Archives keep paper files in upright boxes on open shelving, and staff spend hours walking to fetch and return them. Their operators need a self-driving robot with an arm: it drives to a shelf, finds a box that may stand anywhere along the board, takes it out without disturbing its neighbours, carries several at once to a service window, and puts them back. It works indoors, in aisles that people also use, on old floors with small steps. It must turn round without a loop.

The boxes are 310 mm high, 220 mm deep and 20 to 40 mm thick, stand at least 12 mm apart and carry UHF tags. Shelving stands 100 mm clear of the robot's side. The site's 48 V docks have two contacts, 28 mm apart, centred 80 mm above the floor.

The maker is a small machine builder with its own sheet-metal and machining shop. Its deburring drum takes nothing longer than 300 mm, and special tooling must pay for itself within three years.

| Item | Target or limit |
|---|---|
| Yearly volume | 100 |
| Heaviest box | 2.5 kg |
| Boxes carried per trip | at least 10 |
| Highest shelf board | 1,400 mm |
| Free height over the boxes on a shelf | 220 mm |
| Travel speed | 1.2 m/s |
| Work on one charge | 8 h |
| Size when travelling, length x width x height | at most 1,000 x 700 x 2,000 mm |
| Mass, empty | at most 200 kg |
| Step under any one wheel | 5 mm, all wheels still bearing |
| Tool face | ISO 9409-1-50-4-M6, for other tools later |
| Safety among people | ISO 3691-4 |
| Works cost | 45,000 dollars |

**Design reasoning**

**What the top shelf asks of the arm**

The top board decides the layout. A box must be held well above its middle, so that the fingers can pass over the partitions on board. That puts the grip about 220 mm above the board. With the tool hanging down, the wrist is another 360 mm higher, at 1,980 mm.

An arm on the low deck would have its shoulder at 377 mm and would need to rise 1,603 mm. A lifting mast would solve that, but adds an axis, a guide and a moving cable. A fixed column with its top at 1,100 mm puts the shoulder at 1,223 mm. The rise is then 757 mm, which links of 500 and 460 mm cover. I take the fixed column and put storage on its front and rear faces, six slots each.

**Getting hold of a box between its neighbours**

Suction on the spine is the simple idea. A 20 mm box takes cups of about 18 mm. Four of them at 50 kPa pull 51 N, and at a friction of 0.5 they carry 25 N, just the box's weight.

Two blades gripping the sides do better. A servo gear motor gives 1.1 N m on a pinion of 9 mm pitch radius, so each blade presses with 1.1 / 0.009 / 2 = 61 N. With rubber at a friction of 0.8 that holds 98 N, four times the box. On a 20 mm box the jaws meet their stops first, 16 mm apart at the pads, so the blades bend only 2 mm each. I estimate 34 N a blade there, which still holds 54 N. Two racks on one pinion keep the blades centred, and each jaw runs on its own size 12 rail.

Slots stand at 51 mm pitch with 8 mm dividers, which leaves 43 mm for a 40 mm box. Neighbours of 40 mm leave 62 mm for the blades, so each is 5 mm thick with a 3 mm pad. They measure 56 mm over a 40 mm box. On a shelf, blade, pad and 2 mm of opening take 10 of the 12 mm between boxes; a test must show that the arm keeps within the rest. They are milled from 7075 plate. A camera with a ring lamp finds the box, and a tag reader confirms it.

**Torque along the arm**

Stretched out with the tool hanging, the box alone asks 2.5 x 9.81 x 1.18 = 29 N m of the shoulder. With the arm's own weight, in each joint's worst pose, I estimate 132 N m there, 62 at the elbow and 17.5 at the first wrist joint, all still to be measured.

Waist and shoulder have the same drive: 2.4 N m x 101 x 0.75 = 182 N m from the motor, limited to 140 by the reducer. The elbow's reducer is rated 64 N m. The wrists give 0.3 x 100 x 0.7 = 21 N m. The brakes hold 182, 91 and 33 N m.

Crossed roller bearings carry the outputs of the three large joints. No closed hollow reducer of this torque fits wrist housings of 70 and 76 mm, so there a cup set is built in, with a four-point bearing. The links are 6061 tubes, 90 and 68 mm across with 3 mm walls. At the shoulder's 200 N m peak the larger sees 12 MPa.

**Six wheels on an old floor**

Two driven wheels of 150 mm in the middle let the robot turn on the spot, with four castors at the corners. The corners sweep a circle of 0.93 m; the buyer has still to say whether the aisles are that wide. On a rigid frame, a step would unload a driven wheel. Each driven wheel therefore shares a rocker with a front castor, and its 110 and 215 mm arms give it two thirds of the rocker's load. With both rear castors fixed to the frame the body would have four supports, and one would lift on a step. They hang on a beam that swings 1.5 degrees each way, so the body stands on three points. The beam allows 400 x sin 1.5 = 10.5 mm between them.

At 200 kg, with 30 kg of boxes on board, a stop at 1.5 m/s² takes 345 N. The two drives give 2 x 23 / 0.075 = 613 N. From 1.2 m/s the robot stops in 0.48 m, inside a 0.9 m scanner field.

**People in the aisle**

Scanners at two opposite corners see all round, and the safety controller picks their field by wheel speed. The wheels run only with the arm stowed. When it works with anyone within 3.3 m, the arm is to keep to 250 mm/s and 100 N; the force of a touch has to be measured. A hollow safety edge round the base touches what stands on the floor below the scanners' plane, but its 7 mm of give is enough only at creep speed. At full speed the scanners must do it: they see the leg, and the stop leaves 0.9 - 0.48 = 0.42 m of field for reaction and the foot in front of it, which a stopping test must confirm. Their plane lies above 200 mm and misses a person lying down. It must come low enough to see a body 200 mm thick, with the rear switches moved clear of it. Hung head down from the deck, the scanners would still look out between 178 and 207 mm, too near the top of such a body. A lower seat for them in the corners, over the castors and with room for their plugs, has still to be worked out. Stop buttons and edges ramp the robot down, then drop both contactors, and spring brakes close.

**Power and cables**

The battery holds 48 V x 50 Ah = 2,400 Wh. The robot returns to the dock at 25 per cent, which leaves 1,800 Wh, or 225 W over 8 h. Computer, navigation, radio and safety devices take about 96 W of that.

Supply and bus climb inside the column and pass from board to board through the hollow joint shafts, so no cable hangs outside the arm to catch on shelving.

**What a hundred a year allows**

The chassis is laser-cut S235, welded and coated; column and cabinet frames are sawn square tube. The cabinet's and column's skins are mostly folded 1.5 mm steel, the base's covers ABS. Blanks too long for the drum are deburred flat before folding.

Joint housings are sand-cast A356 with bores machined in line. One shoulder pattern serves two joints and one wrist pattern two more, which spares patterns. Joint caps are sintered nylon and need no tool.

The cost aim decides the rack cheeks. Sintered and painted, I estimate 150 dollars each; moulded in ABS, with tools spread over three years, 114. They are moulded, and carry draft for it. Motors, reducers, bearings, brakes, wheels, scanners, controllers and the battery are bought.

**Building it and getting back in**

The chassis is welded first, then takes beam, rockers, wheels and electrics, covers and deck. The battery slides in from the rear. Cabinet, column and racks follow. Each arm joint is built on the bench; the arm is joined from foot to wrist while the cores are threaded, and the caps close last. The gripper goes on as a unit.

In service, the rear cover comes off with two screws and the battery slides out after four more. A locked neck panel opens to the main fuses. The joint caps come off over the boards.

**Check against the brief**

- **Box of 2.5 kg:** not shown yet, and to be tested at full reach. On estimated arm weights the shoulder takes 132 of its 140 N m, and the elbow 62 of 64. A box gripped 25 mm off centre adds 0.6 N m to that. Both sums must be redone with weighed parts; a joint past its rating needs a larger reducer or a lighter arm.
- **Boxes per trip:** 12 slots against at least 10, but not met for 40 mm boxes until the slots stand further apart.
- **Shelf board at 1,400 mm:** met. With the wrist 245 mm out, the limit is about 1,570 mm. Higher boards are out of reach with the tool hanging.
- **Free height over the boxes:** to be tested. The ring lamp's top stands about 185 mm above the held box, but the hand over it reaches 14 mm past the spine. A box that stands 15 mm out past the board above would leave it only 1 mm. The arm therefore grips nearer the spine, so that the hand stays 6 mm clear of that board: 20 mm off centre on a flush box, and at most 25 mm, on one 5 mm behind the edge. There the heaviest box twists the pads with 2.5 x 9.81 x 0.025 = 0.61 N m. At 34 N a blade they hold about 1.2 N m, so the twist takes 51 per cent of the grip and the weight 45. Added up, that leaves 4 per cent for any jolt; the jaws' stops must let the blades close further on a 20 mm box. Boxes further back are reported to staff, who must draw them forward. Whether the buyer agrees is an open question; if not, the blades must grow longer.
- **Speed:** met by rating; 917 degrees a second on a 150 mm wheel is 1.2 m/s.
- **8 h on a charge:** to be tested.
- **Size when travelling:** met, 825 x 566 x 1,711 mm. With the arm as drawn, the blades overhang the safety edge by 74 mm and the tag reader one side. At chest height the blades would meet a person before the safety edge does, so for travelling the waist and the last wrist joint each turn half round. The whole gripper then lies over the rear of the base, 8 mm inside its end and 19 mm inside its side. On the way the blades pass the shoulder 44 mm off, and the boxes on board 200 mm above.
- **Mass:** 170 kg estimated, to be weighed.
- **5 mm step:** met for wheel contact: the rockers allow 325 x sin 2 = 11 mm, and the beam 10.5 mm. Climbing it is to be tested.
- **Docks:** met. The contact strips lie 28 mm apart round 80 mm.
- **Tool face:** met for the bolt circle, centre bore, dowel and rim. The collar that covers the last bearing is 66 mm across, and tools that locate on the rim wouldn't fit over it. The 11 mm in front of it are therefore turned down to the standard's 63 mm.
- **ISO 3691-4:** not met, as the scanners miss a person lying down; with a lower scanning plane, to be tested and assessed.
- **Yearly volume:** the processes suit 100.
- **Works cost:** not costed; every piece has to be priced before release. Shared castings, moulded cheeks and the missing mast serve it.

Three of the open points need more detail. If the supply fails while reversing on a smooth floor, the driven wheels may skid, because they carry only about half the weight. The safety controller therefore caps reversing at 0.3 m/s, which costs little, as the robot turns on the spot and reverses only to leave the dock. At a friction of 0.1, with 40 per cent of the weight on the driven wheels, it slows by 0.39 m/s² and skids 0.3² / (2 x 0.39) = 0.12 m, inside the 0.9 m of field behind it; a braking test on smooth floor has to confirm this. Forward, the stop from 1.2 m/s in 0.48 m needs a friction of 1.5 / (0.5 x 9.81) = 0.31. At 0.1 the robot would skid 1.2² / (2 x 0.49) = 1.5 m, past the field. Where the test finds less than 0.31 on the site's floors, the forward speed must be capped too. Between 40 mm neighbours, blades opened 2 mm a side have 1 mm left each side, but a neighbour can shift 1.5 mm in its slot. The racks therefore need thicker dividers at a wider pitch. With the arm stretched sideways and loaded, I estimate 208 N m restoring against 109 tipping; this needs a tilt test.

The model that follows doesn't have the lower scanning plane, the wider slot pitch or the jaws' further closing yet, and that holds up its release.

design.py (build123d, millimetres) builds the pieces and their assembly, and ends with product, the parts list, where each made piece names the folder of its shop programs. Its other words: bodies: what moves as one, the first standing still; joins: how the copies of a body hold; joints: a tree, each at 0 in the pose drawn; stops: copies that meet at the end of a range; couples: gears, screws, belts and cables; rolls: how it runs on the floor; springs: their two ends; cables: drawn only; order: each copy with the way it comes from, and how far; show: about six seconds of the product at work; along: threaded on before the wire is fixed; carries: the load of its use; yearly: how many are made in a year; spec: the ratings, loads, sizes and flows of such a product; drives: what moves each axis; tools: tool points with their payload. Part 1 of 6:

FILE: design.py
"""Archive-handling mobile manipulator: a wheeled base, a cabinet, a column with two racks, a six-axis arm and a blade gripper."""

from functools import cache
from math import acos, cos, degrees, radians, sin, sqrt, tan
from types import SimpleNamespace as Sizes

from build123d import *


X, Y, Z = Vector(1, 0, 0), Vector(0, 1, 0), Vector(0, 0, 1)
SIDES = (-1, 1)
LEAD_IN = 0.5  # chamfer on seats and spigots
SLIP = 0.04  # play of a spigot in its bore
PORT_PLAY = 0.12  # of the large spigots between the arm's links, which seat on their collars
TIGHT, RING_FIT = 0.03, 0.01  # interference of a press fit, and of a bearing ring on a ground seat
PILOT_PLAY = 0.02  # of a pilot in its register, and of a key pin in its slot
BOND = 0.03  # play of a seat that is bonded with retaining compound
BEND = 3.15  # a cable's bending radius, in diameters

# Metric threads: pitch, clearance hole (ISO 273), head and key of a cap screw (ISO 4762), of a button head (ISO 7380)
PITCH = {2: 0.4, 2.5: 0.45, 3: 0.5, 4: 0.7, 5: 0.8, 6: 1, 8: 1.25, 10: 1.5}
CLEAR = {2: 2.4, 2.5: 2.9, 3: 3.4, 4: 4.5, 5: 5.5, 6: 6.6, 8: 9, 10: 11}
CAP_HEAD = {2: (3.8, 1.5), 2.5: (4.5, 2), 3: (5.5, 2.5), 4: (7, 3), 5: (8.5, 4), 6: (10, 5), 8: (13, 6), 10: (16, 8)}
BUTTON_HEAD = {3: (5.7, 2), 4: (7.6, 2.5), 5: (9.5, 3), 6: (10.5, 4), 8: (14, 5)}
SUNK_HEAD = 2.24  # ISO 10642: head diameter over thread diameter
CLINCH = {4: (5.4, 7.9, 2)}  # self-clinching nuts: hole, body and its height
CLINCH_POST, CLINCH_POST_HEIGHT = 4.2, 10  # self-clinching standoffs M3: hole, and height over a sheet of 2
RIVET_NUT, RIVET_NUT_SINK = {4: (6, 9), 6: (9, 13)}, 1.5  # countersunk rivet nuts: hole, and length as set

# ---- Base: outline and heights. The front, with the charging contacts, looks toward -x
BASE_X, BASE_Y, CORNER = 402, 274, 75  # half length, half width, corner radius
FLOOR_AT, FLOOR = 27, 4
FLOOR_TOP = FLOOR_AT + FLOOR
COVER, COVER_TOP, SEAM_X, SEAM_Y, SEAM_GAP = 3, 176, 264, 169, 0.4
SHELF, SHELF_TOP = 4, COVER_TOP - COVER
SHELF_AT = SHELF_TOP - SHELF
DECK, DECK_TOP = 8, 254
DECK_AT = DECK_TOP - DECK
DECK_NICK, DECK_NICKS = 2, ((-BASE_X, 70), (-285, -BASE_Y))
BUMPER_WIDTH, BUMPER_TOP, BUMPER_NOSE, BUMPER_SEAM_X, BUMPER_SEAM_Y = 9, 42, 7, 300, 160
BUMPER_SCREW_IN, BUMPER_END_PITCH, BUMPER_SIDE_PITCH = 7, 46, 53
BUMPER_SKIN, BUMPER_FOOT, BUMPER_FOOT_THICK = 1, 12, 2  # the edge is hollow: it switches after 2 and gives 7
BUMPER_LEAD = (-252, BUMPER_SCREW_IN + 2 - BASE_Y)  # rises through the floor, clear of the castor
SHEET, SHEET_RADIUS = 1.5, 1.5

# ---- Base: chassis
BAY_Y, BAY_X, WALL = 150, 379, 4  # inner faces of the bay walls and end plates
BULKHEADS, WALL_HOLE_AT, WALL_HOLE = (-70, 40), (200, 135), 44
OPENING_X, OPENING_Y, SHELF_SIDE = 316, 148, 216
DECK_POST, DECK_POST_Y, DECK_POST_PITCH = 22, 165, 200
COVER_TAB, TAB_TENON, COVER_SCREW_Y, COVER_SCREW_Z, SIDE_TAB_X = (18, 4, 24), 8, 162, 49, 220

# ---- Base: running gear
WHEEL, WHEEL_WIDTH, WHEEL_Y, WHEEL_CIRCLE, WHEEL_WEB = 150, 40, 215, 34, 10
AXLE_Z = WHEEL / 2
DRIVE_PILOT, DRIVE_OUTPUT, DRIVE_FLANGE, DRIVE_CIRCLE, DRIVE_FACE = 56, 48, 70, 80, 200
ROCKER, ROCKER_Y, ROCKER_SWING, PIVOT_X = 6, 184, 2, -110  # the body stands on three points, these two pivots and the castor beam's; the drive wheels bear nearly half of the robot
SHAFT, SHAFT_END, BOSS, BOSS_LENGTH = 20, 208.2, 36, 12
BUSH, BUSH_LENGTH, BUSH_FLANGE, BUSH_COLLAR = 26, 15, 32, 2.8
PIVOT_PLAY = 0.1  # of cross shaft and beam pin in the free bushes, whose bores close as they are pressed in
HUB, HUB_Y, HUB_LENGTH = 34, 169, 36
STOP_PIN, STOP_X = 14, 56
CASTOR_X, CASTOR_Y, CASTOR_HEIGHT, CASTOR_WELL, CASTOR_SEAT, CASTOR_SEAT_REACH, CASTOR_PAD = 325, 200, 100, 124, 84, 46, 8
CASTOR = Sizes(wheel=63, tread=25, trail=22, plate=(77, 67, 2.5), holes=(61.5, 51.5), race=50)  # it swivels within 109

# ---- Base: the castor beam straddles the battery and swings about x, so that both rear castors bear alike on any floor
BEAM, BEAM_X, BEAM_Z, BEAM_SWING, BEAM_ROOM = 20, 228, 198, 1.5, 3
BEAM_HUB, BEAM_HUB_X, BEAM_HUB_LENGTH, BEAM_HUB_PLAY, BEAM_EYE = 40, 182, 60, 0.2, 60
BEAM_LEG_Y, BEAM_PAD_Z, BEAM_PAD_HEIGHT = (160, 179), 106, 92  # a pad on each leg takes a castor arm, in the rocker's plane
BEAM_SCREW_PITCH, BEAM_DOWEL_PITCH, BEAM_DOWEL_LENGTH, BEAM_DOWEL_PLAY = 40, 72, 20, 0.3
HANGER, HANGER_EAR, HANGER_NOTCH_PLAY, BEAM_END_PLAY = 6, 20, 0.6, 0.4  # the end play is that at each bush's collar
BEAM_PIN_END, PIN_WASHER = 52, (24, 8.4, 2)

# ---- Base: neck, covers and fittings
NECK_X, NECK_Y, NECK_END, NECK_FLANGE, NECK_SCREW_IN = 335, 199, 140, 16, 9
NECK_REAR_X, NECK_REAR_Y = 311, 180  # the corner without a scanner is nearly square
NECK_HOLE, NECK_HOLE_Y, NECK_HOLE_Z, NECK_WING_HOLE = 4, 132, 200, 25  # one in the wing, and one in the face, set clear of the fold
NECK_SLOT_Z, NECK_SLOT, SIDE_SLOT, SIDE_SLOT_PITCH, END_SLOT, END_SLOT_Y, LOCK_X = 204, 12, 122, 148, 86, 55, 230
LOCK = Sizes(thread=16, flats=13.5, length=20, head=19, plug=11, cam=(30, 13, 2))
STRIKE, STRIKE_X, STRIKE_TOP, STRIKE_FOOT = 6, LOCK_X + 25, 236, 18
LIP_X, LIP_Y, LIP_END, LIP_KINK = NECK_X - NECK_FLANGE - 1, NECK_Y - NECK_FLANGE - 1, 130, BASE_X - 8
CORNER_SCREWS = ((273, 170), (291, 156))
ANTENNA_BEVEL = Sizes(y=230, z=142, tip=-229, foot=-195, top=-184)
BUTTON_BEVEL = Sizes(y=226, z=120, left=(57, 89, 75), foot=189, tip=236)
ANTENNA_X, START_X, STOP_BUTTON_X, POWER_X, POWER_Z, BUTTON_HOLE = -160, 114, 156, 190, 85, 22.3
PINHOLE, PINHOLE_RISE = 2, 28  # over the power button
SCANNER_X, SCANNER_Y, SCANNER_FLANGE, SCANNER_SCREWS = 343, 201, 72, 56
SCANNER_WAY = 36  # under each scanner, for the plugs of its two leads
GASKET, GASKET_SQUEEZE = 1.6, 0.4  # as fitted under buttons and antennas
LEAD_HOLE = 20  # in the end plates, for the charging leads
COVER_EDGE, SERVICE_ANGLE, SERVICE_Z, SERVICE_SOCKET, SERVICE_BEZEL = 4.5, 14, 149, (20, 16), 1
DOCK_FOOT, DOCK_TOP, DOCK_HEIGHT, DOCK_DEPTH = 145, 108, 107, 16  # the recess for the contacts
CHARGE_BLOCK, CHARGE_Z, CHARGE_SEAM = (14, 128, 48), 80, 2
CHARGE_TRAVEL, CHARGE_PLAY, SHROUD, SHROUD_WALL, RECESS_SCREW_Y = 10, 0.6, 14, 1.5, 57  # the block gives way, into a shroud on the recess
CHARGE_GUIDE = Sizes(y=44, shoulder=5, length=25, thread=4, thread_length=8, head=(9, 4), boss=12)  # shoulder screws, ISO 7379
CHARGE_SPRING = Sizes(wire=1.2, outer=14, coils=4, free=29, pocket=8)  # 17 N at rest, 39 N pushed home
STRIP, STRIP_PITCH, STRIP_SCREW_Y, STRIP_STUD_Y, STRIP_PAD_Y, STRIP_GROOVES, STRIP_GROOVE_PITCH, STRIP_GROOVE = (4, 120, 18), 28, 51, 34, 42, 7, 8, 2
CABLE_LUG = Sizes(width=9, palm=1.5, reach=10, barrel=6, height=14, room=12)
DOCK_EYE, DOCK_EYE_Z = (51, 11), 150
SWITCH_YS = {"Isolator": -60, "Charge socket": 0, "Brake release": 60}  # in the rear neck panel, under the scanners' plane

# ---- Electric units: size, place and mass
BATTERY, BATTERY_AT, BATTERY_EAR_Y, BATTERY_EAR_Z = (335, 280, 122), BUMPER_TOP + 1, 159, (125, 150)  # it slides out to the rear, over the safety edge
RUNNER, RUNNER_X, RUNNER_Y, RUNNER_PITCH = (320, 20, 15), 215, 90, 90
BATTERY_SOCKET, BATTERY_SOCKET_X, BATTERY_PIN, BATTERY_PIN_Y, BATTERY_PIN_Z = Sizes(size=(24, 50, 80), sockets=2, fins=0), 58, (8, 16), 14, 90
BATTERY_DATA_PIN, BATTERY_DATA_PINS, BATTERY_DATA_PITCH, BATTERY_DATA_Z = (2, 10), 4, 5, 74  # CAN, its ground and the alarm; they mate after the poles
UNIT_EAR, UNIT_EAR_THICK, SOCKET = 12, 3, (12, 14, 8)
RACK_PLATE_AT, RACK_PLATE, RACK_PLATE_Y, RACK_SPACER = DECK_TOP + 10, 2, 120, 10
RACK_PLATES = {"Controller plate": (-327, -130), "Electronics plate": (-68, 327)}
RISER_X, RISER_PITCH = -102, 12  # the harness rises between the two plates
HATCH_X, HATCH_Y = (-OPENING_X, -70), 104  # in the deck, over all screws of the units on the floor
UNITS = {
    "Wheel drive": Sizes(size=(90, 130, 50), at=[(-198, -96, FLOOR_TOP)], turn=-90, sockets=8, fins=6, grams=900,
                         sold="dual servo drive 48 V, 2 x 15 A, 45 A peak, CAN, safe ramp and torque off, encoder outputs, separate supply input for the brakes"),
    "Navigation controller": Sizes(size=(90, 105, 45), at=[(-198, 96, FLOOR_TOP)], turn=90, sockets=10, fins=6, grams=750,
                                   sold="AGV navigation controller 24 V 15 W, laser SLAM, with inertial sensor and two CAN ports"),
    "Contactor": Sizes(size=(40, 40, 55), at=[(-230, -25, FLOOR_TOP), (-160, -25, FLOOR_TOP), (-230, 25, FLOOR_TOP)], turn=90, sockets=6, rows=2, fins=0, grams=220,
                       sold="DC contactor 48 V 100 A, coil 24 V 3 W, mirror contact"),
    "Charge diode": Sizes(size=(40, 46, 26), at=[(-160, 25, FLOOR_TOP)], turn=90, sockets=3, fins=2, grams=110, sold="ideal diode module 60 V 50 A, two inputs"),
    "Main fuse": Sizes(size=(30, 76, 20), at=[(100, -165, SHELF_TOP)], turn=-90, sockets=5, fins=0, grams=130, sold="fuse block 58 V, four ways, with fuses of 40 A, 30 A, 10 A and 2 A in its outer face"),
    "Safety controller": Sizes(size=(45, 100, 80), at=[(-290, 14, FLOOR_TOP)], sockets=16, rows=2, fins=0, grams=350,
                               sold="safety controller 24 V 5 W, two channels, with speed monitor, field switching, timed outputs and Ethernet"),
    "Arm controller": Sizes(size=(180, 190, 130), at=[(-222, 0, RACK_PLATE_AT + RACK_PLATE)], sockets=5, fins=10, grams=5200,
                            sold="DC arm controller 48 V 30 A with brake chopper, safe ramp and torque off, safe limits of position, speed and force, output limited and fused at 25 A"),
    "Computer": Sizes(size=(130, 180, 70), at=[(0, 0, RACK_PLATE_AT + RACK_PLATE)], sockets=4, fins=9, grams=2300, sold="fanless industrial computer 24 V 60 W"),
    "Radio switch": Sizes(size=(60, 140, 35), at=[(105, 0, RACK_PLATE_AT + RACK_PLATE)], sockets=8, fins=0, grams=450, sold="Ethernet switch with Wi-Fi client 12 V 8 W"),
    "Converter 24 V": Sizes(size=(55, 130, 45), at=[(170, 0, RACK_PLATE_AT + RACK_PLATE)], sockets=6, fins=3, grams=650, sold="DC converter 48 V to 24 V 10 A with remote on/off"),
    "Converter 12 V": Sizes(size=(45, 100, 35), at=[(228, 0, RACK_PLATE_AT + RACK_PLATE)], sockets=2, fins=3, grams=300, sold="DC converter 48 V to 12 V 5 A with remote on/off"),
}
RELAY_BOARD, RELAY_BOARD_X, RELAY_BOARD_HOLES = (64, 110), 290, (54, 100)  # right behind the rear door, for its plug-in fuses
RELAY_PLUGS = {"supply": (-20, -33), "safety": (18, -33), "navigation": (18, 33), "charging": (-20, 33)}
RANGER = Sizes(size=(22, 30, 38), sockets=1, fins=0)
RANGER_Y = 166

# ---- Cabinet
CABINET_TOP, CABINET_REAR, CABINET_REAR_RADIUS, REAR_RETURN = 550, 345, 20, 200
BAND_AT, CUT_FOOT_X, CUT_TOP_X = 454, -239, -175  # the white hood's edge round the black panels
PANEL_Y, PANEL_FRONT, PANEL_REAR, PANEL_TOP, PANEL_FLANGE, PANEL_RETURN, PANEL_SCREWS = 262, -262, 331, BAND_AT - 1, 22, 50, (-220, 30, 280)
RECESS = Sizes(top=148, foot=98, at=310, depth=36, foot_depth=12)
SADDLE = Sizes(y=222, z=512, foot=142, tip=183)
DOOR_Y, DOOR_SCREW_Y, DOOR_SCREW_Z, FAN, FAN_DEPTH, FAN_HOLES, FAN_Y, FAN_Z = 238, 226, (280, 430), 80, 25, 71.5, 110, 385
LIFT_HOLE, LIFT_BORE = (375, 215), 14
FRAME_TUBE, FRAME_WALL, SILL, SILL_X, SILL_Y, PAD, BRACE_RISE = 30, 2, 5, 300, 124, 12, 170
PAD_TOP, PAD_LEDGE, LID_SCREW_X = CABINET_TOP - SHEET, 12, 60  # the column stands on the bare pads; the lid lies beside it on their ledges

# ---- Column
COLUMN_X, COLUMN_Y, COLUMN_TOP = 106, 260, 1100
COLUMN_CREST, COLUMN_FACE_Y, COLUMN_SHOULDER, COLUMN_FOOT = 89, 224, 1065, 525
TOP_PLATE, VENT, VENT_PITCH, VENT_Z, LAMP = 3, (88, 9), 24.5, 600, (86, 12)
POST, POST_WALL, POST_X, POST_Y, BRACE_ANGLE, BRACE_STARTS = 40, 3, 83, 140, 40, (25, 272)
COLUMN_SOLE, COLUMN_HEAD, SOLE_BOLT_X, SEAT, SEAT_X, SEAT_Y = 8, 15, 38, 20, 74, 250
SEAT_TOP = COLUMN_TOP - TOP_PLATE
POST_AT, POST_TOP = PAD_TOP + COLUMN_SOLE, SEAT_TOP - SEAT - COLUMN_HEAD
FACE_SCREW_Z, RACK_SCREW_Z = 617, (775, 890)

# ---- Racks
RACK_AT, RACK_TOP, RACK_Y, RACK_INNER_Y, TRAY, TRAY_Y, TRAY_FRONT = 738, 966, 212, 163, 3, 158, 359
CHEEK_WALL, CHEEK_BROW, CHEEK_TOE, CHEEK_KNEE, CHEEK_SOLE_Y = 3, 293, 364, 772, 180
WINDOW_TOP, WINDOW_BROW, WINDOW_TOE, INFILL_TOP, INFILL_SLANT = 915, 232, 290, 876, 16
CHEEK_BACK_SCREW, CHEEK_FOOT_SCREW, CHEEK_BOSS, DRAFT = (203, 942), (325, 174), 8, 0.6
CHEEK_ROOT = CHEEK_WALL / 2  # the radius inside, where two walls of a cheek or an infill meet
DIVIDERS, DIVIDER_PITCH, DIVIDER, DIVIDER_FRONT, DIVIDER_STEP, DIVIDER_RISER, DIVIDER_BROW, DIVIDER_TOP = 7, 51, 8, 351, 826, 256, 231, 918
DIVIDER_TAB, DIVIDER_TAB_Z, DIVIDER_SCREW_X, DIVIDER_BEVEL = 30, 850, 310, 2.5
TAB_PLAY = 0.4  # of a divider's tab in its slot, before the tray is coated

# ---- Arm: axes and links
ARM_Y = 30  # the foot stands off the middle, toward the side with the shelf rangers
SHOULDER_HEIGHT, SHOULDER_OFFSET = 123, 157
UPPER_ARM, UPPER_ARM_LEAN = 500, 30
ELBOW_OFFSET, FOREARM = 95, 460
WRIST_OFFSET, WRIST_LENGTH, FLANGE_DROP = 100, 88, 69
RATIO, ELBOW_RANGE = 100, (-40, 280)  # the elbow bends 160 either way from straight

# ---- Arm: what sits behind the motor. J1 to J3 share one set, J4 to J6 another
BIG_END = Sizes(name="Large", bearing=(30, 42, 7), bearing_no="6806 2Z", pilot_bearing=(17, 23, 4), pilot_no="6703 2RS", tube_bore=14, brake=68, brake_circle=60, brake_screw=3,
                lead_notch=30, code_ring=44, output_ring=30, ring_at=28, posts=78, plate_post=15, cap_post=8, cap_floor=3, cap_screw=8, board=88, notch_at=40, slot=12,
                cores=2, core=3.6, pad_pitch=7.2, pads_at=39, bus_pitch=7.2, bus_at=29, bus_height=21, signal_at=(38, -20), motor_core=2, motor_at=37.3, brake_at=38)
SMALL_END = Sizes(name="Small", bearing=(20, 32, 7), bearing_no="6804 2Z", pilot_bearing=(10, 15, 4), pilot_no="6700 2RS", tube_bore=8, brake=44, brake_circle=38.5, brake_screw=2.5,
                  lead_notch=21, code_ring=28, output_ring=20, ring_at=25, posts=52, plate_post=12, cap_post=6, cap_floor=2.5, cap_screw=6, board=59, notch_at=27, slot=8,
                  cores=4, core=2.1, pad_pitch=4.6, pads_at=26, bus_pitch=2.5, bus_at=20, bus_height=16, signal_at=(25, 33), motor_core=1.5, motor_at=24.8, brake_at=25)
BEARING_WALL = 9  # carries the motor's bearing and the brake; the heights that follow stand on it
BRAKE_HEIGHT, CODE_RING_TOP, ENCODER_RING = 12, 17, 4.5
BOARD_POST, BOARD, BOARD_NOTCH, CABLE_PLATE = 20, 1.6, 6, 1.5
for end in (BIG_END, SMALL_END):
    end.plate_at = BOARD_POST + BOARD + end.plate_post
    end.tube_end = end.ring_at + ENCODER_RING + 1.5
    end.reader_at = end.output_ring / 2 + 3
STANDOFF_FLATS, STANDOFF_STUD, STANDOFF_THREAD = 5.5, 5, 6
POST_ANGLE, BRAKE_ANGLE, LEAD_ANGLE, BRAKE_LEAD_ANGLE, BRAKE_PLUG_ANGLE, READER_LEAD_ANGLE = 60, 30, 116, 134, 140, 220
WRISTS_PLUG, RELEASE_PLUG = (35, 14), (-33, 13.5)  # on the large board
ENCODER_PLUG, TOOL_PLUG = (-20.3, -6.9), (-1, -24.6)  # on the small board, for the gripper's gear motor, and for its camera, lamp and sensors
SIGNAL_CORE, THIN_LEAD, MOTOR_PITCH, MOTOR_PLUG_HEIGHT, SMALL_PLUG_HEIGHT = 2, 1.5, 3, 18, 7  # plugs as mated
BRAKE_KEY = Sizes(width=3, length=10, in_shaft=1.8, in_hub=1.4, at=6)  # parallel key, DIN 6885 A
SEAL_WIDTH, PILOT_HEIGHT = 4, 2
CAP_WALL, CAP_LIP, CAP_LIP_WALL, CAP_PLAY = 2.5, 3, 2, 0.4

# ---- Arm: the three drives, with heights from the reducer's output face toward the cap
# rated is the lesser of the reducer's mean torque and what the motor gives through it, at 75 per cent or, through the cup set, at 70
# holds is the brake's torque: through the gear it bears the loaded arm, and slips under the reducer's peak
LARGE = Sizes(name="Large", end=BIG_END, size=25, mean=140, rated=140, peak=200, speed=144, grams=(900, 420, 110),
              flange=115, flange_at=12, seat=21, circle=102, screws=8, screw=4, fixing=16, output_fixing=16, pilot=90, case=39, disc=5, output=76, output_circle=60, output_screw=5, web=7,
              register=40, holds=1.8, front_bearing=(35, 44, 5), front_no="6707 2RS",
              journal=32, stator=85, stack=23, winding=5.5, rim=2.2, gap=63, rotor=51, torque=2.4, motor_grams=(460, 191), wall_at=81,
              spigot=100, spigot_length=15, radial_screw=5, radial_screws=8, collar=118)
MEDIUM = Sizes(name="Medium", end=BIG_END, size=20, mean=64, rated=64, peak=107, speed=150, grams=(480, 230, 60),
               flange=91, flange_at=8, seat=15, circle=83, screws=8, screw=3, fixing=12, output_fixing=14, pilot=74, case=26, disc=5, output=62, output_circle=48, output_screw=4, web=6,
               register=32, holds=0.9, front_bearing=(30, 37, 4), front_no="6706 2RS",
              journal=27, stator=70, stack=14, winding=5, rim=2, gap=51, rotor=40, torque=1, motor_grams=(230, 89), wall_at=58,
               spigot=80, spigot_length=11, radial_screw=4, radial_screws=8, collar=94)
# No closed unit of this torque fits the wrists: a cup component set of size 17 is built into them, with a four-point bearing round its output hub
CUP = Sizes(spline=60, width=6.5, circle=54, screws=12, hole=3.5, pitch=43.18, length=27.9, wall=0.5, boss=27.2, boss_height=3.6, bore=11, boss_circle=19, boss_screws=6, generator=41)
OUTPUT_BEARING, OUTPUT_BEARING_AT = (50.8, 63.5, 6.35), 5
RETAINER = Sizes(groove=65.6, inside=58.6, thick=1, play=0.05)
OUTPUT_HUB = Sizes(floor=1.3, pad=2.1, room=45, shoulder=54, rim=1.4, step=0.3, pilot=5)  # the cup stands on the pad, and has 1 of room all round
CUP_NUT = Sizes(at=OUTPUT_HUB.pad + CUP.boss_height, thick=4.5, recess=2, collar=14, height=11)
DISC_PIN, DISC_PIN_LENGTH, DISC_PIN_CIRCLE = 2.5, 8, 55
SMALL = Sizes(name="Small", end=SMALL_END, size=17, mean=39, rated=21, peak=37, speed=180, grams=(75, 30, 45),
              seat=OUTPUT_BEARING_AT + OUTPUT_BEARING[2], screws=6, output_fixing=6, pilot=CUP.spline, case=OUTPUT_HUB.pad + CUP.length, disc=6, output=46, output_circle=39, output_screw=3, web=5,
              flange_bore=26, holds=0.33, front_bearing=(25, 32, 4), front_no="6705 2RS",
              journal=20, stator=50, stack=10, winding=4, rim=1.6, gap=35, rotor=26, torque=0.3, motor_grams=(87, 35), wall_at=53,
              spigot=56, spigot_length=10, radial_screw=3, radial_screws=6, collar=66)
for drive in (LARGE, MEDIUM, SMALL):
    drive.stack_top = drive.wall_at - drive.winding - 1.5
    drive.wall_top = drive.wall_at + BEARING_WALL
    drive.lead_circle = (drive.stator - 2 * drive.rim + drive.gap) / 2
for drive in (LARGE, MEDIUM):
    drive.mouth, drive.face, drive.tube_at = drive.flange + 0.5, 0, -drive.web
    drive.wave_at, drive.wave_end = drive.seat + 0.5, drive.case - 2  # the wave generator ends on the shaft's shoulder; seal and front bearing follow
    drive.seal_at = drive.wave_end + 0.5
    drive.front_at = drive.seal_at + SEAL_WIDTH + 0.5
SMALL.mouth, SMALL.face, SMALL.tube_at = OUTPUT_BEARING[1] + PILOT_PLAY, -PILOT_HEIGHT, CUP_NUT.at + CUP_NUT.recess
SMALL.wave_at, SMALL.wave_end, SMALL.front_at = SMALL.case - CUP.width, SMALL.case - 0.3, SMALL.case + 0.5  # here the front bearing's own seals keep the grease in
DISC_RELIEF = 0.2
COLLAR = 2  # the output flange's shoulder, on which the next port stops

# ---- Arm: the four housings. z runs from the port's axis toward the cap, the port looks along x; the lead passes the bearing wall at throat
SHOULDER = Sizes(name="Shoulder", drive=LARGE, od=126, wall=4.5, sleeve=100, output_at=-73, cored_from=36, rim_at=51, rim_slope=0.22, cap_end=86, throat=(52, 19.5),
                 port=122, blend=3, port_end=SHOULDER_OFFSET - 73 - COLLAR, coupling=LARGE)
UPPER_JOINT = Sizes(spigot=76, spigot_length=13, radial_screw=4, radial_screws=8)
ELBOW = Sizes(name="Elbow", drive=MEDIUM, od=100, wall=4.5, sleeve=0, output_at=-47, cored_from=30, rim_at=44, rim_slope=0.12, cap_end=73, throat=(48, 23),
              port=90, blend=3, port_end=66, coupling=UPPER_JOINT)
WRIST = Sizes(name="Wrist", drive=SMALL, od=76, wall=4, sleeve=0, output_at=-40, cored_from=26, rim_at=41, rim_slope=0.08, cap_end=70, throat=(29.5, 23),
              port=68, blend=3, port_end=WRIST_OFFSET - 40 - COLLAR, coupling=SMALL)
HAND = Sizes(name="Hand", drive=SMALL, od=70, wall=4, sleeve=0, output_at=-56, cored_from=44, rim_at=36, rim_slope=0.08, cap_end=55, throat=(30, 10),
             port=68, blend=0, port_end=WRIST_LENGTH + WRIST.output_at - COLLAR, coupling=SMALL)
KNEE = Sizes(od=97, wall=4.5, mouth=ELBOW_OFFSET + ELBOW.output_at - COLLAR, crown=-37, dome=35, waist=26, port=68, port_end=64, blend=6)  # bends the forearm off the elbow
KNEE_PLUG, KNEE_BORE = 45, 53  # cast on: the forearm's tube is bonded over it, at under 1 MPa with the elbow's peak torque
GULLY, GULLY_X, GULLY_Z = 14, (26, 42), 20  # leads the cores from under a wrist's board into its port
CAST_RADIUS = 3  # in the corners of cored hollows
SCREW_SUNK = 0.4  # radial screws lie this far under the round face
KEY_PIN, KEY_PIN_LENGTH = 4, 10  # stands half out of each spigot, and clocks it in a slot of the port, under the band
ZERO_MARK, ZERO_MARK_DEPTH, ZERO_MARK_AT = 3, 1, 7  # a spot by each output gap; a joint is mastered with the key slot in line with it
WRIST_SEAM = Sizes(at=19.5, size=0.6, saw=25, gap=65)  # from the output end, all round the hand; on the wrists it runs out either side of the port
GREASE_PLUG_AT, GREASE_PLUG_ANGLES = -33, (257, 269)  # two screws over the hand's seam

# ---- Arm: tubes, bands, foot and tool flange
UPPER_TUBE, FORE_TUBE, TUBE_WALL = 90, 68, 3
TUBE_PLUG, TUBE_BOND, TUBE_PIN_LENGTH = 25, 0.3, 6  # the ends are bonded in with epoxy, and clocked by two flush pins each
SHOULDER_NECK, SHOULDER_CONE, TUBE_COLLAR = 17, 12, 6
UPPER_TUBE_AT = SHOULDER.port_end + SHOULDER_NECK + SHOULDER_CONE
UPPER_TUBE_LENGTH = UPPER_ARM - UPPER_TUBE_AT - ELBOW.port_end - TUBE_COLLAR
FORE_TUBE_LENGTH = FOREARM - KNEE.port_end - WRIST.port_end - TUBE_COLLAR
BANDS = {"Shoulder band": (126, 122, 17.5), "Elbow band": (100, 97, 13.5), "Upper arm band": (93, 90, 15), "Wrist band": (73, 68, 12.5)}  # outside, inside, width
BAND_STRETCH, BAND_LIP = 1.024, 2.5  # the lip reaches past the port's end, over the output gap
FOOT_OD, FOOT_FLOOR, FOOT_CIRCLE, FOOT_CABLE = 124, 14, 78, 40
FOOT_PIN = 24  # the length of a round and a diamond pin, half in the seat and half in the foot
FOOT_TOP = TOP_PLATE + SHOULDER_HEIGHT + SHOULDER.output_at - COLLAR
FOOT_NOTCH = Sizes(at=29, height=8, depth=3.5, cutter=40, angle=38)
LUG_WIDTH, LUG_REACH, LUG_HEIGHT, LUG_SCREW_AT = 30, 84, 17, 73
TOOL_FLANGE, TOOL_CIRCLE, TOOL_CENTRE, TOOL_CENTRE_DEPTH, DOWEL = 63, 50, 31.5, 5, 6  # ISO 9409-1-50-4-M6

# ---- Gripper: from the middle of the tool flange's face; the blades point toward -x
ADAPTER, ADAPTER_RIM, ADAPTER_SEAT, STUB, STUB_LENGTH, STUB_BORE = 15, 66, 9, 34, 11, 14
TOOL_PIN, TOOL_PIN_HEAD = 16, 9  # a diamond pin, pressed into the adapter, with its head in the tool flange
BODY_FRONT, BODY_REAR, BODY_Y, BODY_TOP, BODY_BOTTOM, BODY_BROW = -39, 33, 40, -15, -136, (-21, -43)
WEB_FRONT, WEB_REAR, FRONT_ROOM_Y, ROOM_TOP, ROOM_RADIUS = -6, -1, 31, -44, 4.5
PINION_Z, PINION_TEETH, MODULE, PINION_WIDTH, PINION_BORE, BACKLASH = -86, 18, 1, 7, 6, 0.08
RAIL, RAIL_OFFSET, RAIL_PITCH, CARRIAGE, CARRIAGE_HOLES = (75, 12, 8), 30, 25, (45.4, 27, 13), 20  # miniature guide, size 12, long
RAIL_SHOULDER, RAIL_ROOM = (54, 1.5, 1.5), 0.2  # on both sides of each rail: length, width, height; the room at the inner one
RACK_BACK, RACK_LENGTH, RACK_GAPS = 16, 44, range(-8, 6)
JAW_FOOT, JAW_WIDTH, JAW_TONGUE, JAW_END, JAW_LOW, JAW_HIGH = 7, 46, 6, 68, 9, RAIL_OFFSET + CARRIAGE[1] / 2
OPENING, OPENING_RANGE = 48, (8, 68)  # between the shanks; the pads stand 8 further apart
SHANK, BLADE, BLADE_THREAD, SHANK_FROM = 12, 5, 8.2, -18  # the outer face is flat; the shank is thicker on the inside, from behind the box's spine on
NOSE = Sizes(thick=7, length=12, bevel=10, edge=1)  # bevelled on both sides, it parts the boxes and shields the pad's edge
FACING, FACING_LENGTH, FACING_EDGE = 3, 44, 7  # a raised rubber pad, above a bright strip, meets the box over its centre of mass
CARRIAGE_Y = (OPENING - sum(OPENING_RANGE) / 2) / 2
REAR_ROOM_Y = (JAW_WIDTH + (OPENING_RANGE[1] - OPENING_RANGE[0]) / 2) / 2  # its walls stop the jaws
BLADE_SCREWS = ((42, 14), (42, 34), (61, 26))  # x, and distance from the pinion's axis
BLADE_LOW, BLADE_HIGH, BLADE_TIP, BLADE_HEEL, BLADE_SLOPE = -333, -257, -188, -27, 61
SHANK_WIDTH, SHANK_BARS, TRUSS_LOW, TRUSS_HIGH, TRUSS_BARS, TRUSS_PITCH, TRUSS_RADIUS = 62, (12, 7), -286, -148, 4, 31, 2
BLADE_HEAD = ((96, -84), (54, -20, 12), (35, -20), (35, BODY_BOTTOM - 2))
BLADE_SLOTS, BLADE_SLOT_PITCH, BLADE_SLOT_AT, BLADE_SLOT = 4, 17.5, (-143, -306), (34, 6)
BLADE_HOLE, BLADE_HOLES = 3, ((-14, -293), (87, -81))
CAMERA_Z, CAMERA, LENS, LAMP_RING, LAMP_RING_DEPTH, FRONT_COVER = -58, 26, 22, (82, 40), 14, 2
DRIVE_BOX = Sizes(x=(-60, 16), y=(42, 88), z=(-152, -67), wall=3)
READER = Sizes(x=(-159, 8), y=(96, 125), z=(-137, -54))
MOTOR_X, GEAR_PILOT, HOME_SWITCH_Y = WEB_FRONT - 15, 21, -25
BOX_SCREWS, SENSOR_SCREWS = ((-13, -112), (-13, -125)), ((-25, -114), (-13, -114))  # x and z on the side walls
ARM_HOLE, BOX_HOLE, SENSOR_HOLE, LEAD_BUSH, ARM_BUSH, BOX_BUSH = (7, PINION_Z), (-24, -119.5), (-16, -82), 8, 11, 13  # cable ways
STUB_SLEEVE = (15, 12, 19)  # lines the stub's bore
LAMP_LEAD, READER_LEAD, PAST_BOARD = (BODY_FRONT, -21, -72), (-42, -98), (-52, -92)
RANGE_SENSOR = Sizes(x=(-43, 8), y=(-BODY_Y - 29, -BODY_Y - 2), z=(-135, -94))


# ======================================================================================================================
# Features that many pieces share
# ======================================================================================================================


def facing(at, way=Z):
    """The place of a screw or hole at a point of a face that looks along way."""
    return Location(Plane(at, z_dir=way))


def around(count, diameter, z, way=Z, start=0):
    """Places on a bolt circle about the z axis."""
    return [Rot(0, 0, start + 360 * k / count) * facing((diameter / 2, 0, z), way) for k in range(count)]


def radially(count, diameter, z):
    """Places round a cylinder about the z axis, looking outward."""
    return [Rot(0, 0, 360 * (k + 0.5) / count) * facing((diameter / 2, 0, z), X) for k in range(count)]


def deeper(places, by):
    return [p * Pos(0, 0, -by) for p in places]


def within(frame, places):
    return [frame * p for p in places]


def outline(points, plane=Plane.XY):
    """A sketch through corners (u, v) or, rounded, (u, v, radius)."""
    with BuildSketch(plane) as sketch:
        area = sum(a[0] * b[1] - b[0] * a[1] for a, b in zip(points, points[1:] + points[:1]))
        Polygon(*[p[:2] for p in points[:: 1 if area > 0 else -1]], align=None)
        for u, v, radius in (p for p in points if len(p) > 2):
            fillet(sketch.vertices().sort_by_distance((u, v, 0))[0], radius)
    return sketch.sketch


def half_section(points):
    """The half section of a round piece, through corners (diameter, z) or, chamfered, (diameter, z, chamfer)."""
    corners = [Vector(p[0] / 2, p[1]) for p in points]
    line = []
    for k, (p, here) in enumerate(zip(points, corners)):
        neighbours = corners[k - 1], corners[(k + 1) % len(corners)]
        line += [here + (n - here).normalized() * p[2] for n in neighbours] if len(p) > 2 else [here]
    return outline([(p.X, p.Y) for p in line], Plane.XZ)


def turned(points, mode=Mode.ADD):
    revolve(half_section(points), Axis.Z, mode=mode)


def ring(outside, inside, low, high, mode=Mode.ADD):
    turned([(inside, low), (outside, low), (outside, high), (inside, high)], mode)


def block(x, y, z, radius=0, along=Axis.Z, mode=Mode.ADD):
    """A block between the limits x, y and z, with the edges along one axis rounded."""
    (x0, x1), (y0, y1), (z0, z1) = sorted(x), sorted(y), sorted(z)
    solid = Solid.make_box(x1 - x0, y1 - y0, z1 - z0, Plane((x0, y0, z0)))
    add(solid.fillet(radius, solid.edges().filter_by(along)) if radius else solid, mode=mode)


def rod(diameter, at, way, length, mode=Mode.ADD):
    add(Solid.make_cylinder(diameter / 2, length, Plane(at, z_dir=way)), mode=mode)


def sink(places, steps):
    """Cuts a round hole with the half section steps, (diameter, depth) from the mouth down, at each place."""
    cutter = Solid.revolve(half_section([(0, -steps[0][1]), *[(d, -z) for d, z in steps], (0, -steps[-1][1])]).face(), 360, Axis.Z)
    add([cutter.moved(p) for p in places], mode=Mode.SUBTRACT)


def drilled(places, diameter, depth, above=0):
    sink(places, [(diameter, -above), (diameter, depth)])


def tapped(places, size, depth, above=0):
    """Blind threads, with the tap drill two pitches deeper."""
    core = round(size - PITCH[size], 2)
    sink(places, [(size, -above), (size, depth), (core, depth), (core, depth + 2 * PITCH[size])])


def counterbored(places, size, seat, depth):
    bore = CAP_HEAD[size][0] + 1
    sink(places, [(bore, 0), (bore, seat), (CLEAR[size], seat), (CLEAR[size], depth)])


def countersunk(places, size, depth, above=0):
    head = SUNK_HEAD * size + 2 * above
    sink(places, [(head, -above), (CLEAR[size], (head - CLEAR[size]) / 2 - above), (CLEAR[size], depth)])


def slotted(places, length, width, depth, upright=False):
    """Round-ended slots through a wall; they lie level, or stand upright."""
    for p in places:
        with BuildSketch(Plane(p.position, x_dir=Z if upright else Z.cross(p.z_axis.direction), z_dir=p.z_axis.direction)) as slot:
            SlotOverall(length, width)
        extrude(slot.sketch, -depth, mode=Mode.SUBTRACT)


def folded(thickness, radius, inward, base, *flanges):
    """Folded sheet, from the corners of its show side. The metal lies toward inward of the base.
    A flange starts with the two ends of its fold, on an edge of an earlier face; a number after its corners is its own inner radius."""
    corners, behind, folds = [[Vector(p) for p in base]], [Vector(inward).normalized()], []
    flats = [Face(Wire.make_polygon(corners[0]))]
    for flange in flanges:
        inner = flange[-1] if isinstance(flange[-1], (int, float)) else radius
        points = [Vector(p) for p in flange if not isinstance(p, (int, float))]
        a, b = points[:2]
        along, middle, flat = (b - a).normalized(), (a + b) / 2, Face(Wire.make_polygon(points))
        parent = min(range(len(flats)), key=lambda k: flats[k].outer_wire().distance_to(middle))
        out, on = behind[parent].cross(along), flat.normal_at().cross(along)
        out = -out if flats[parent].is_inside(middle + out * 0.2) else out
        on = on if flat.is_inside(middle + on * 0.2) else -on
        angle, convex = degrees(acos(out.dot(on))), on.dot(behind[parent]) > 0
        reach = inner + thickness * convex
        setback = reach * tan(radians(angle / 2))
        axis = Axis(a - out * setback + behind[parent] * (reach if convex else -reach), out.cross(on))
        folds.append((parent, len(flats), a, b, out, on, setback, axis, angle))
        corners.append(points), flats.append(flat), behind.append(behind[parent].rotate(Axis((0, 0, 0), axis.direction), angle))
    for parent, child, a, b, out, on, setback, *_ in folds:
        along = (b - a).normalized()
        for k, way in ((parent, -out), (child, on)):  # the flats end where the bend begins; a fold that ends inside an edge gets a relief
            p, q = [e + s * along * (4 * setback + 20 if min((e - c).length for c in corners[k]) < 0.01 else 0) for e, s in ((a, -1), (b, 1))]
            cuts = [Face(Wire.make_polygon([p - way, q - way, q + way * setback, p + way * setback]))]
            for e, s in ((p, -1), (q, 1)):
                if e in (a, b):
                    cuts.append(Face(Wire.make_polygon([e - way, e + s * along * thickness - way, e + s * along * thickness + way * (setback + thickness), e + way * (setback + thickness)])))
            for cut in cuts:
                flats[k] = (flats[k] - cut).faces().sort_by(SortBy.AREA)[-1]
    solids = [Solid.extrude(flat, way * thickness) for flat, way in zip(flats, behind)]
    for parent, child, a, b, out, on, setback, axis, angle in folds:
        along = (b - a).normalized()
        spans = [sorted((Vector(v) - a).dot(along) for v in flats[k].vertices() if abs((Vector(v) - a).dot(way) - setback) < 1e-4) for k, way in ((parent, -out), (child, on))]
        p, q = [a - out * setback + along * s for s in (max(spans[0][0], spans[1][0]), min(spans[0][-1], spans[1][-1]))]
        solids.append(Solid.revolve(Face(Wire.make_polygon([p, q, q + behind[parent] * thickness, p + behind[parent] * thickness])), angle, axis))
    return solids[0].fuse(*solids[1:]).clean()


# ======================================================================================================================
# Standard parts
# ======================================================================================================================


@cache
def make_screw(standard, size, length):
    with BuildPart() as screw:
        shank = [(0, -length), (size, -length, 0.12 * size)]
        if standard == "ISO4762":
            (head, key), top = CAP_HEAD[size], size
            turned([*shank, (size, 0), (head, 0), (head, top, 0.1 * size), (0, top)])
        elif standard == "ISO7380":
            (head, key), top = BUTTON_HEAD[size], 0.55 * size
            turned([*shank, (size, 0), (head, 0), (head, 0.15 * top), (0.85 * head, 0.55 * top), (0.55 * head, top), (0, top)])
        elif standard == "ISO10642":
            head, key, top = SUNK_HEAD * size, BUTTON_HEAD[size][1], 0
            turned([*shank, (size, (size - head) / 2), (head, 0), (0, 0)])
        else:
            key, top = size / 2, 0
            turned([*shank, (size, 0), (0, 0)])
        with BuildSketch(Plane.XY.offset(top)):
            RegularPolygon(key / 2, 6, major_radius=False)
        extrude(amount=-0.45 * size, mode=Mode.SUBTRACT)
    return screw.part


def make_lock_nut():
    """ISO 10511 M4."""
    with BuildPart() as nut:
        with BuildSketch():
            RegularPolygon(3.5, 6, major_radius=False)
            Circle(2, mode=Mode.SUBTRACT)
        extrude(amount=5)
    return nut.part


def standoff_thread(length):
    return min(STANDOFF_THREAD, length - 2)

def make_standoff(length):
    """Hexagon standoff M3, with a stud below and a thread above."""
    with BuildPart() as standoff:
        with BuildSketch():
            RegularPolygon(STANDOFF_FLATS / 2, 6, major_radius=False)
        extrude(amount=length)
        rod(3, (0, 0, 0), -Z, STANDOFF_STUD)
        drilled([Pos(0, 0, length)], 3, standoff_thread(length))
    return standoff.part


def make_clinch_nut(size):
    hole, body, height = CLINCH[size]
    with BuildPart() as nut:
        turned([(size, -0.9), (hole, -0.9), (hole, 0), (body, 0), (body, height), (size, height)])
    return nut.part


def make_rivet_nut(size):
    """As set, without the collar that folds behind the wall"""
    hole, length = RIVET_NUT[size]
    with BuildPart() as nut:
        turned([(size, -length), (hole, -length, 0.4), (hole, -RIVET_NUT_SINK), (hole + 2 * RIVET_NUT_SINK, 0), (hole - 1.4, 0), (hole - 1.4, -length / 2), (size, -length / 2)])
    return nut.part


def make_cable_bush(hole, wall, bore):
    """Its flange stands on z = 0, and its sleeve is squeezed into the hole."""
    with BuildPart() as bush:
        turned([(bore, 0.2 - wall), (hole + 0.6, 0.2 - wall, 0.6), (hole + 0.6, 0), (hole + 3, 0), (hole + 3, 2, 0.6), (bore, 2)])
    return bush.part


def make_insert(size, length):
    with BuildPart() as insert:
        ring(size + 1, size, -length, 0)
    return insert.part


def make_pin(diameter, length):
    with BuildPart() as pin:
        turned([(0, 0), (diameter, 0, 0.1 * diameter), (diameter, length, 0.1 * diameter), (0, length)])
    return pin.part


def make_diamond_pin(diameter, length, head):
    """The head, from z = 0, is a slip fit and bears only on two lands, at +y and -y: it fixes an angle, and leaves the distance along x free."""
    land, flank, lead, slip = diameter / 8, 0.35 * diameter, 0.1 * diameter, diameter - 0.01
    with BuildPart() as pin:
        turned([(0, 0), (slip, 0, lead), (slip, head - lead), (diameter - lead, head - lead), (diameter - lead, head), (diameter, head), (diameter, length, lead), (0, length)])  # undercut for the grinding wheel
        for s in SIDES:
            relief = [(land, diameter / 2), (flank, 0), (land, -diameter / 2), (diameter, -diameter / 2), (diameter, diameter / 2)]
            extrude(outline([(s * x, y) for x, y in relief]), head, mode=Mode.SUBTRACT)
    return pin.part


def make_ring(outside, inside, width):
    """A bearing ring, seal, washer or round nut, standing on z = 0."""
    with BuildPart() as part:
        ring(outside, inside, 0, width)
    return part.part


def make_inner_ring(bearing):
    bore, outside, width = bearing
    return make_ring(bore + 0.32 * (outside - bore), bore, width)


def make_outer_ring(bearing):
    bore, outside, width = bearing
    with BuildPart() as outer:
        race, shield = outside - 0.3 * (outside - bore), bore + 0.32 * (outside - bore) + 0.1
        turned([(race, 0), (outside, 0), (outside, width), (race, width), (race, width - 0.3), (shield, width - 0.3), (shield, 0.3), (race, 0.3)])
    return outer.part


# ======================================================================================================================
# Base
# ======================================================================================================================

HALF_TURN = Rot(0, 0, 180)
TURNS = (Location(), HALF_TURN)


def plan(grow=0, z=0):
    """The base's outline from above."""
    with BuildSketch(Plane.XY.offset(z)) as sketch:
        RectangleRounded(2 * (BASE_X + grow), 2 * (BASE_Y + grow), CORNER + grow)
    return sketch.sketch


def across(y):
    """The plane of x and z at y; it looks toward -y."""
    return Plane.XZ.offset(-y)


def ear_screws(unit, z=UNIT_EAR_THICK):
    return [Pos(0, s * (unit.size[1] + UNIT_EAR) / 2, z) for s in SIDES]


def unit_place(unit, copy=0):
    return Pos(unit.at[copy]) * Rot(0, 0, getattr(unit, "turn", 0))


def unit_screws(z, span=(-BASE_X, BASE_X)):
    """The screws of all units that stand at the height z, within a span of x."""
    return [unit_place(unit, k) * p for unit in UNITS.values() for k, at in enumerate(unit.at) if at[2] == z and span[0] < at[0] < span[1] for p in ear_screws(unit, 0)]


BATTERY_REAR, BATTERY_SOCKET_AT = BAY_X + WALL, Pos(BATTERY_SOCKET_X, 0, FLOOR_TOP)
RUNNER_PLACES = [Pos(RUNNER_X, s * RUNNER_Y, FLOOR_TOP) for s in SIDES]


def battery_screws(x):
    return [facing((x, s * BATTERY_EAR_Y, z), X) for s in SIDES for z in BATTERY_EAR_Z]


def battery_pins():
    return [facing((BATTERY_SOCKET_X + BATTERY_SOCKET.size[0] / 2, s * BATTERY_PIN_Y, BATTERY_PIN_Z), -X) for s in SIDES]


def battery_data_pins():
    return [facing((battery_pins()[0].position.X, (k - (BATTERY_DATA_PINS - 1) / 2) * BATTERY_DATA_PITCH, BATTERY_DATA_Z), -X) for k in range(BATTERY_DATA_PINS)]


def runner_screws(z):
    return [Pos(k * RUNNER_PITCH, 0, z) for k in (-1, 0, 1)]


RELAY_BOARD_PLACE = Pos(RELAY_BOARD_X, 0, RACK_PLATE_AT + RACK_PLATE + CLINCH_POST_HEIGHT)


def relay_board_screws(z):
    return [Pos(s * RELAY_BOARD_HOLES[0] / 2, t * RELAY_BOARD_HOLES[1] / 2, z) for s in SIDES for t in SIDES]


def bumper_screws(long, z):
    """From below, through the foot of the long edge round the front -y corner, or of the short one round the rear -y corner."""
    x, y = BASE_X - BUMPER_SCREW_IN, BASE_Y - BUMPER_SCREW_IN
    rows = [(-x, k * BUMPER_END_PITCH) for k in range(-3, 4)] + [((k + 0.5) * BUMPER_SIDE_PITCH, -y) for k in range(-6, 6)]
    return [facing((u, v, z), -Z) for u, v in (rows if long else [(BUMPER_SEAM_X + 8, -y), (x, -BUMPER_SEAM_Y - 18)])]


def floor_threads():
    """Those of size M4."""
    edges = [turn * p for turn in TURNS for long in (True, False) for p in bumper_screws(long, FLOOR_AT)]
    return unit_screws(FLOOR_TOP) + within(BATTERY_SOCKET_AT, ear_screws(BATTERY_SOCKET, 0)) + [at * p for at in RUNNER_PLACES for p in runner_screws(0)] + edges


def cover_tabs():
    """The end covers are screwed to theirs; the side covers only lean on theirs."""
    return [turn * place for turn in TURNS for s in SIDES
            for place in (Pos(COVER - BASE_X, s * COVER_SCREW_Y, FLOOR_TOP), Pos(s * SIDE_TAB_X, COVER - BASE_Y, FLOOR_TOP) * Rot(0, 0, 90))]


def make_floor():
    with BuildPart() as floor:
        extrude(plan(0, FLOOR_AT), FLOOR)
        drilled([Pos(s * CASTOR_X, t * CASTOR_Y, FLOOR_TOP) for s in SIDES for t in SIDES], CASTOR_WELL, FLOOR)
        for s in SIDES:  # wheel wells
            block((-AXLE_Z - 5, AXLE_Z + 5), (s * (ROCKER_Y - 12), s * (WHEEL_Y + WHEEL_WIDTH / 2 + 14)), (FLOOR_AT, FLOOR_TOP), 8, mode=Mode.SUBTRACT)
        with Locations(within(Pos(0, 0, -FLOOR / 2), [tab * Pos(COVER_TAB[1] / 2, 0) for tab in cover_tabs()])):  # mortises that place the tabs for welding
            Box(COVER_TAB[1] + 0.4, TAB_TENON + 0.4, FLOOR, mode=Mode.SUBTRACT)
        drilled(floor_threads(), 4, FLOOR)
        drilled([turn * Pos(*BUMPER_LEAD, FLOOR_TOP) for turn in TURNS], LEAD_BUSH, FLOOR)
    return floor.part


STOP_PLAY = (STOP_X - PIVOT_X) * sin(radians(ROCKER_SWING))


def make_bay_wall():
    arch_x, arch_z, motor = CASTOR_X - CASTOR_WELL / 2 + 5, CASTOR_HEIGHT - 4, DRIVE_FLANGE / 2 + 4
    half = [(motor, AXLE_Z + motor + 2, 10), (motor, FLOOR_TOP), (arch_x, FLOOR_TOP), (arch_x, arch_z, 15), (BAY_X, arch_z), (BAY_X, SHELF_AT)]
    with BuildPart() as wall:
        extrude(outline(half + [(-p[0], *p[1:]) for p in half[::-1]], Plane.XZ), WALL / 2, both=True)
        drilled([facing((PIVOT_X, WALL / 2, AXLE_Z), Y)], SHAFT + 1, WALL)
        drilled([facing((s * WALL_HOLE_AT[0], WALL / 2, WALL_HOLE_AT[1]), Y) for s in SIDES], WALL_HOLE, WALL)  # cable ways
        block((STOP_X - STOP_PIN / 2 - 2, STOP_X + STOP_PIN / 2 + 2), (-WALL, WALL), (AXLE_Z - STOP_PIN / 2 - STOP_PLAY, AXLE_Z + STOP_PIN / 2 + STOP_PLAY), 2, Axis.Y, Mode.SUBTRACT)
    return wall.part


def make_bulkhead():
    with BuildPart() as bulkhead:
        block((0, WALL), (-BAY_Y, BAY_Y), (FLOOR_TOP, SHELF_AT))
        block((0, WALL), (-90, 90), (AXLE_Z + 45, SHELF_AT - 15), 12, Axis.X, Mode.SUBTRACT)  # cable way
    return bulkhead.part


def charge_guides(x, way):
    return [facing((x, s * CHARGE_GUIDE.y, CHARGE_Z), way) for s in SIDES]


def recess_screws(x):
    return [facing((x, s * RECESS_SCREW_Y, CHARGE_Z + t * STRIP_PITCH / 2), -X) for s in SIDES for t in SIDES]


def charge_leads(x, way):
    return [facing((x, s * (STRIP_STUD_Y - CABLE_LUG.reach), CHARGE_Z + s * STRIP_PITCH / 2), way) for s in SIDES]


def dock_eye_screws(x, way):
    return [facing((x, s * 38, DOCK_EYE_Z), way) for s in SIDES]


def make_end_plate():
    with BuildPart() as plate:
        block((-BAY_X - WALL, -BAY_X), (-BAY_Y - WALL, BAY_Y + WALL), (FLOOR_TOP, SHELF_AT))
        drilled(charge_guides(-BAY_X, X), CHARGE_GUIDE.boss + 1, WALL)
        drilled(recess_screws(-BAY_X - WALL), 3, WALL)
        drilled(charge_leads(-BAY_X, X), LEAD_HOLE, WALL)
        drilled(dock_eye_screws(-BAY_X, X), CLEAR[4], WALL)
        drilled([facing((-BAY_X, 0, DOCK_EYE_Z), X)], LEAD_HOLE, WALL)
    return plate.part


def make_battery_frame():
    """Stiffens the open rear end of the bay, and takes the screws of the battery's ears."""
    mouth, wall, ear, low = BATTERY[1] / 2 + 2, BAY_Y + WALL, BATTERY_EAR_Y + 7, BATTERY_EAR_Z[0] - 10
    half = [(wall, FLOOR_TOP), (wall, low - 12), (ear, low), (ear, SHELF_AT), (mouth, SHELF_AT), (mouth, BATTERY_AT - 2, 2)]
    with BuildPart() as plate:
        extrude(outline(half + [(-p[0], *p[1:]) for p in half[::-1]], Plane.YZ.offset(BAY_X)), WALL)
        drilled(battery_screws(BATTERY_REAR), 4, WALL)
    return plate.part


def side_screws(z):
    return [Pos(x, NECK_SCREW_IN - NECK_Y, z) for x in (-200, -70, 70, 200)]


def end_screws(z):
    return [Pos(NECK_SCREW_IN - NECK_X, s * 100, z) for s in SIDES]


def corner_screws(z, side):
    return [Pos(-x, side * y, z) for x, y in CORNER_SCREWS]


def scanner_screws(z):
    return [Pos(s * SCANNER_SCREWS / 2, t * SCANNER_SCREWS / 2, z) for s in SIDES for t in SIDES]


SCANNER_AT = Pos(-SCANNER_X, -SCANNER_Y, 0)
RANGER_PLACES = [Pos(s * SIDE_SLOT_PITCH, RANGER_Y, SHELF_TOP) * Rot(0, 0, 90) for s in SIDES]


def shelf_threads():
    one_end = side_screws(SHELF_TOP) + end_screws(SHELF_TOP) + corner_screws(SHELF_TOP, 1) + corner_screws(SHELF_TOP, -1) + within(SCANNER_AT, scanner_screws(SHELF_TOP))
    return [turn * p for turn in TURNS for p in one_end] + [at * p for at in RANGER_PLACES for p in ear_screws(RANGER, 0)] + unit_screws(SHELF_TOP)


STRIKE_PLACES = [turn * Pos(s * STRIKE_X, STRIKE_FOOT / 2 - LIP_Y + 0.5, SHELF_TOP) for turn in TURNS for s in SIDES]


def make_strike():
    """Stands behind the side cover's lip and reaches over it. The neck panel lies against its outer edge, the lock's cam behind its inner one."""
    at = STRIKE_PLACES[0].position
    panel, cam, foot, tenon, arm = SHEET - NECK_Y - at.Y, LOCK.length - NECK_Y - at.Y, STRIKE_FOOT / 2, TAB_TENON / 2, COVER + 4
    with BuildPart() as strike:
        extrude(outline([(-tenon, 1 - SHELF), (tenon, 1 - SHELF), (tenon, 0), (foot, 0), (foot, arm), (cam, NECK_SLOT_Z - LOCK.cam[1] - at.Z, 3), (cam, STRIKE_TOP - at.Z, 5),
                         (panel, STRIKE_TOP - at.Z, 3), (panel, arm, 3), (-foot, arm, 2), (-foot, 0), (-tenon, 0)], Plane.YZ), STRIKE / 2, both=True)
    return strike.part


BEAM_PIVOT = Vector(BEAM_HUB_X + BEAM_HUB_LENGTH / 2, 0, BEAM_Z)
HANGER_XS = [BEAM_PIVOT.X + s * (BEAM_HUB_LENGTH / 2 + BUSH_COLLAR + BEAM_END_PLAY + HANGER / 2) for s in SIDES]


def make_shelf():
    """Closes the chassis from above, and carries covers, neck and scanners."""
    with BuildPart() as shelf:
        extrude(plan(-2 * COVER, SHELF_AT), SHELF)
        block((-OPENING_X, OPENING_X), (-OPENING_Y, OPENING_Y), (SHELF_AT, SHELF_TOP), 6, mode=Mode.SUBTRACT)
        for s in SIDES:  # room for the side covers' bevels
            block((-SEAM_X + 10, SEAM_X - 10), (s * SHELF_SIDE, s * (BASE_Y + 20)), (SHELF_AT, SHELF_TOP), 10, mode=Mode.SUBTRACT)
        half, reach = BEAM / 2 + BEAM_ROOM, ROCKER_Y + ROCKER + BEAM_ROOM
        block((BEAM_X - half, BEAM_X + half), (-reach, reach), (SHELF_AT, SHELF_TOP), 4, mode=Mode.SUBTRACT)  # for the castor beam's legs
        with Locations([(x, 0, SHELF_AT + SHELF / 2) for x in HANGER_XS]):  # notches that place its hangers for welding
            Box(HANGER + HANGER_NOTCH_PLAY, 2 * (BAY_Y + WALL) + HANGER_NOTCH_PLAY, SHELF, mode=Mode.SUBTRACT)
        with Locations(deeper(STRIKE_PLACES, SHELF / 2)):  # mortises
            Box(STRIKE + 0.4, TAB_TENON + 0.4, SHELF, mode=Mode.SUBTRACT)
        drilled(shelf_threads(), 4, SHELF)
        drilled([turn * SCANNER_AT * Pos(0, 0, SHELF_TOP) for turn in TURNS], SCANNER_WAY, SHELF)
    return shelf.part


def deck_bolts(z):
    return [Pos(k * DECK_POST_PITCH, s * DECK_POST_Y, z) for k in (-1, 0, 1) for s in SIDES]


def make_deck_post():
    with BuildPart() as post:
        turned([(0, 0), (DECK_POST, 0, LEAD_IN), (DECK_POST, DECK_AT - SHELF_TOP, LEAD_IN), (0, DECK_AT - SHELF_TOP)])
        tapped([Pos(0, 0, DECK_AT - SHELF_TOP)], 8, 18)
    return post.part


def make_cover_tab():
    width, thick, height = COVER_TAB
    with BuildPart() as tab:
        half = [(TAB_TENON / 2, 1 - FLOOR), (TAB_TENON / 2, 0), (width / 2, 0), (width / 2, height, 4)]
        extrude(outline(half + [(-p[0], *p[1:]) for p in half[::-1]], Plane.YZ), thick)
        drilled([facing((0, 0, COVER_SCREW_Z - FLOOR_TOP), -X)], 4, thick)
    return tab.part
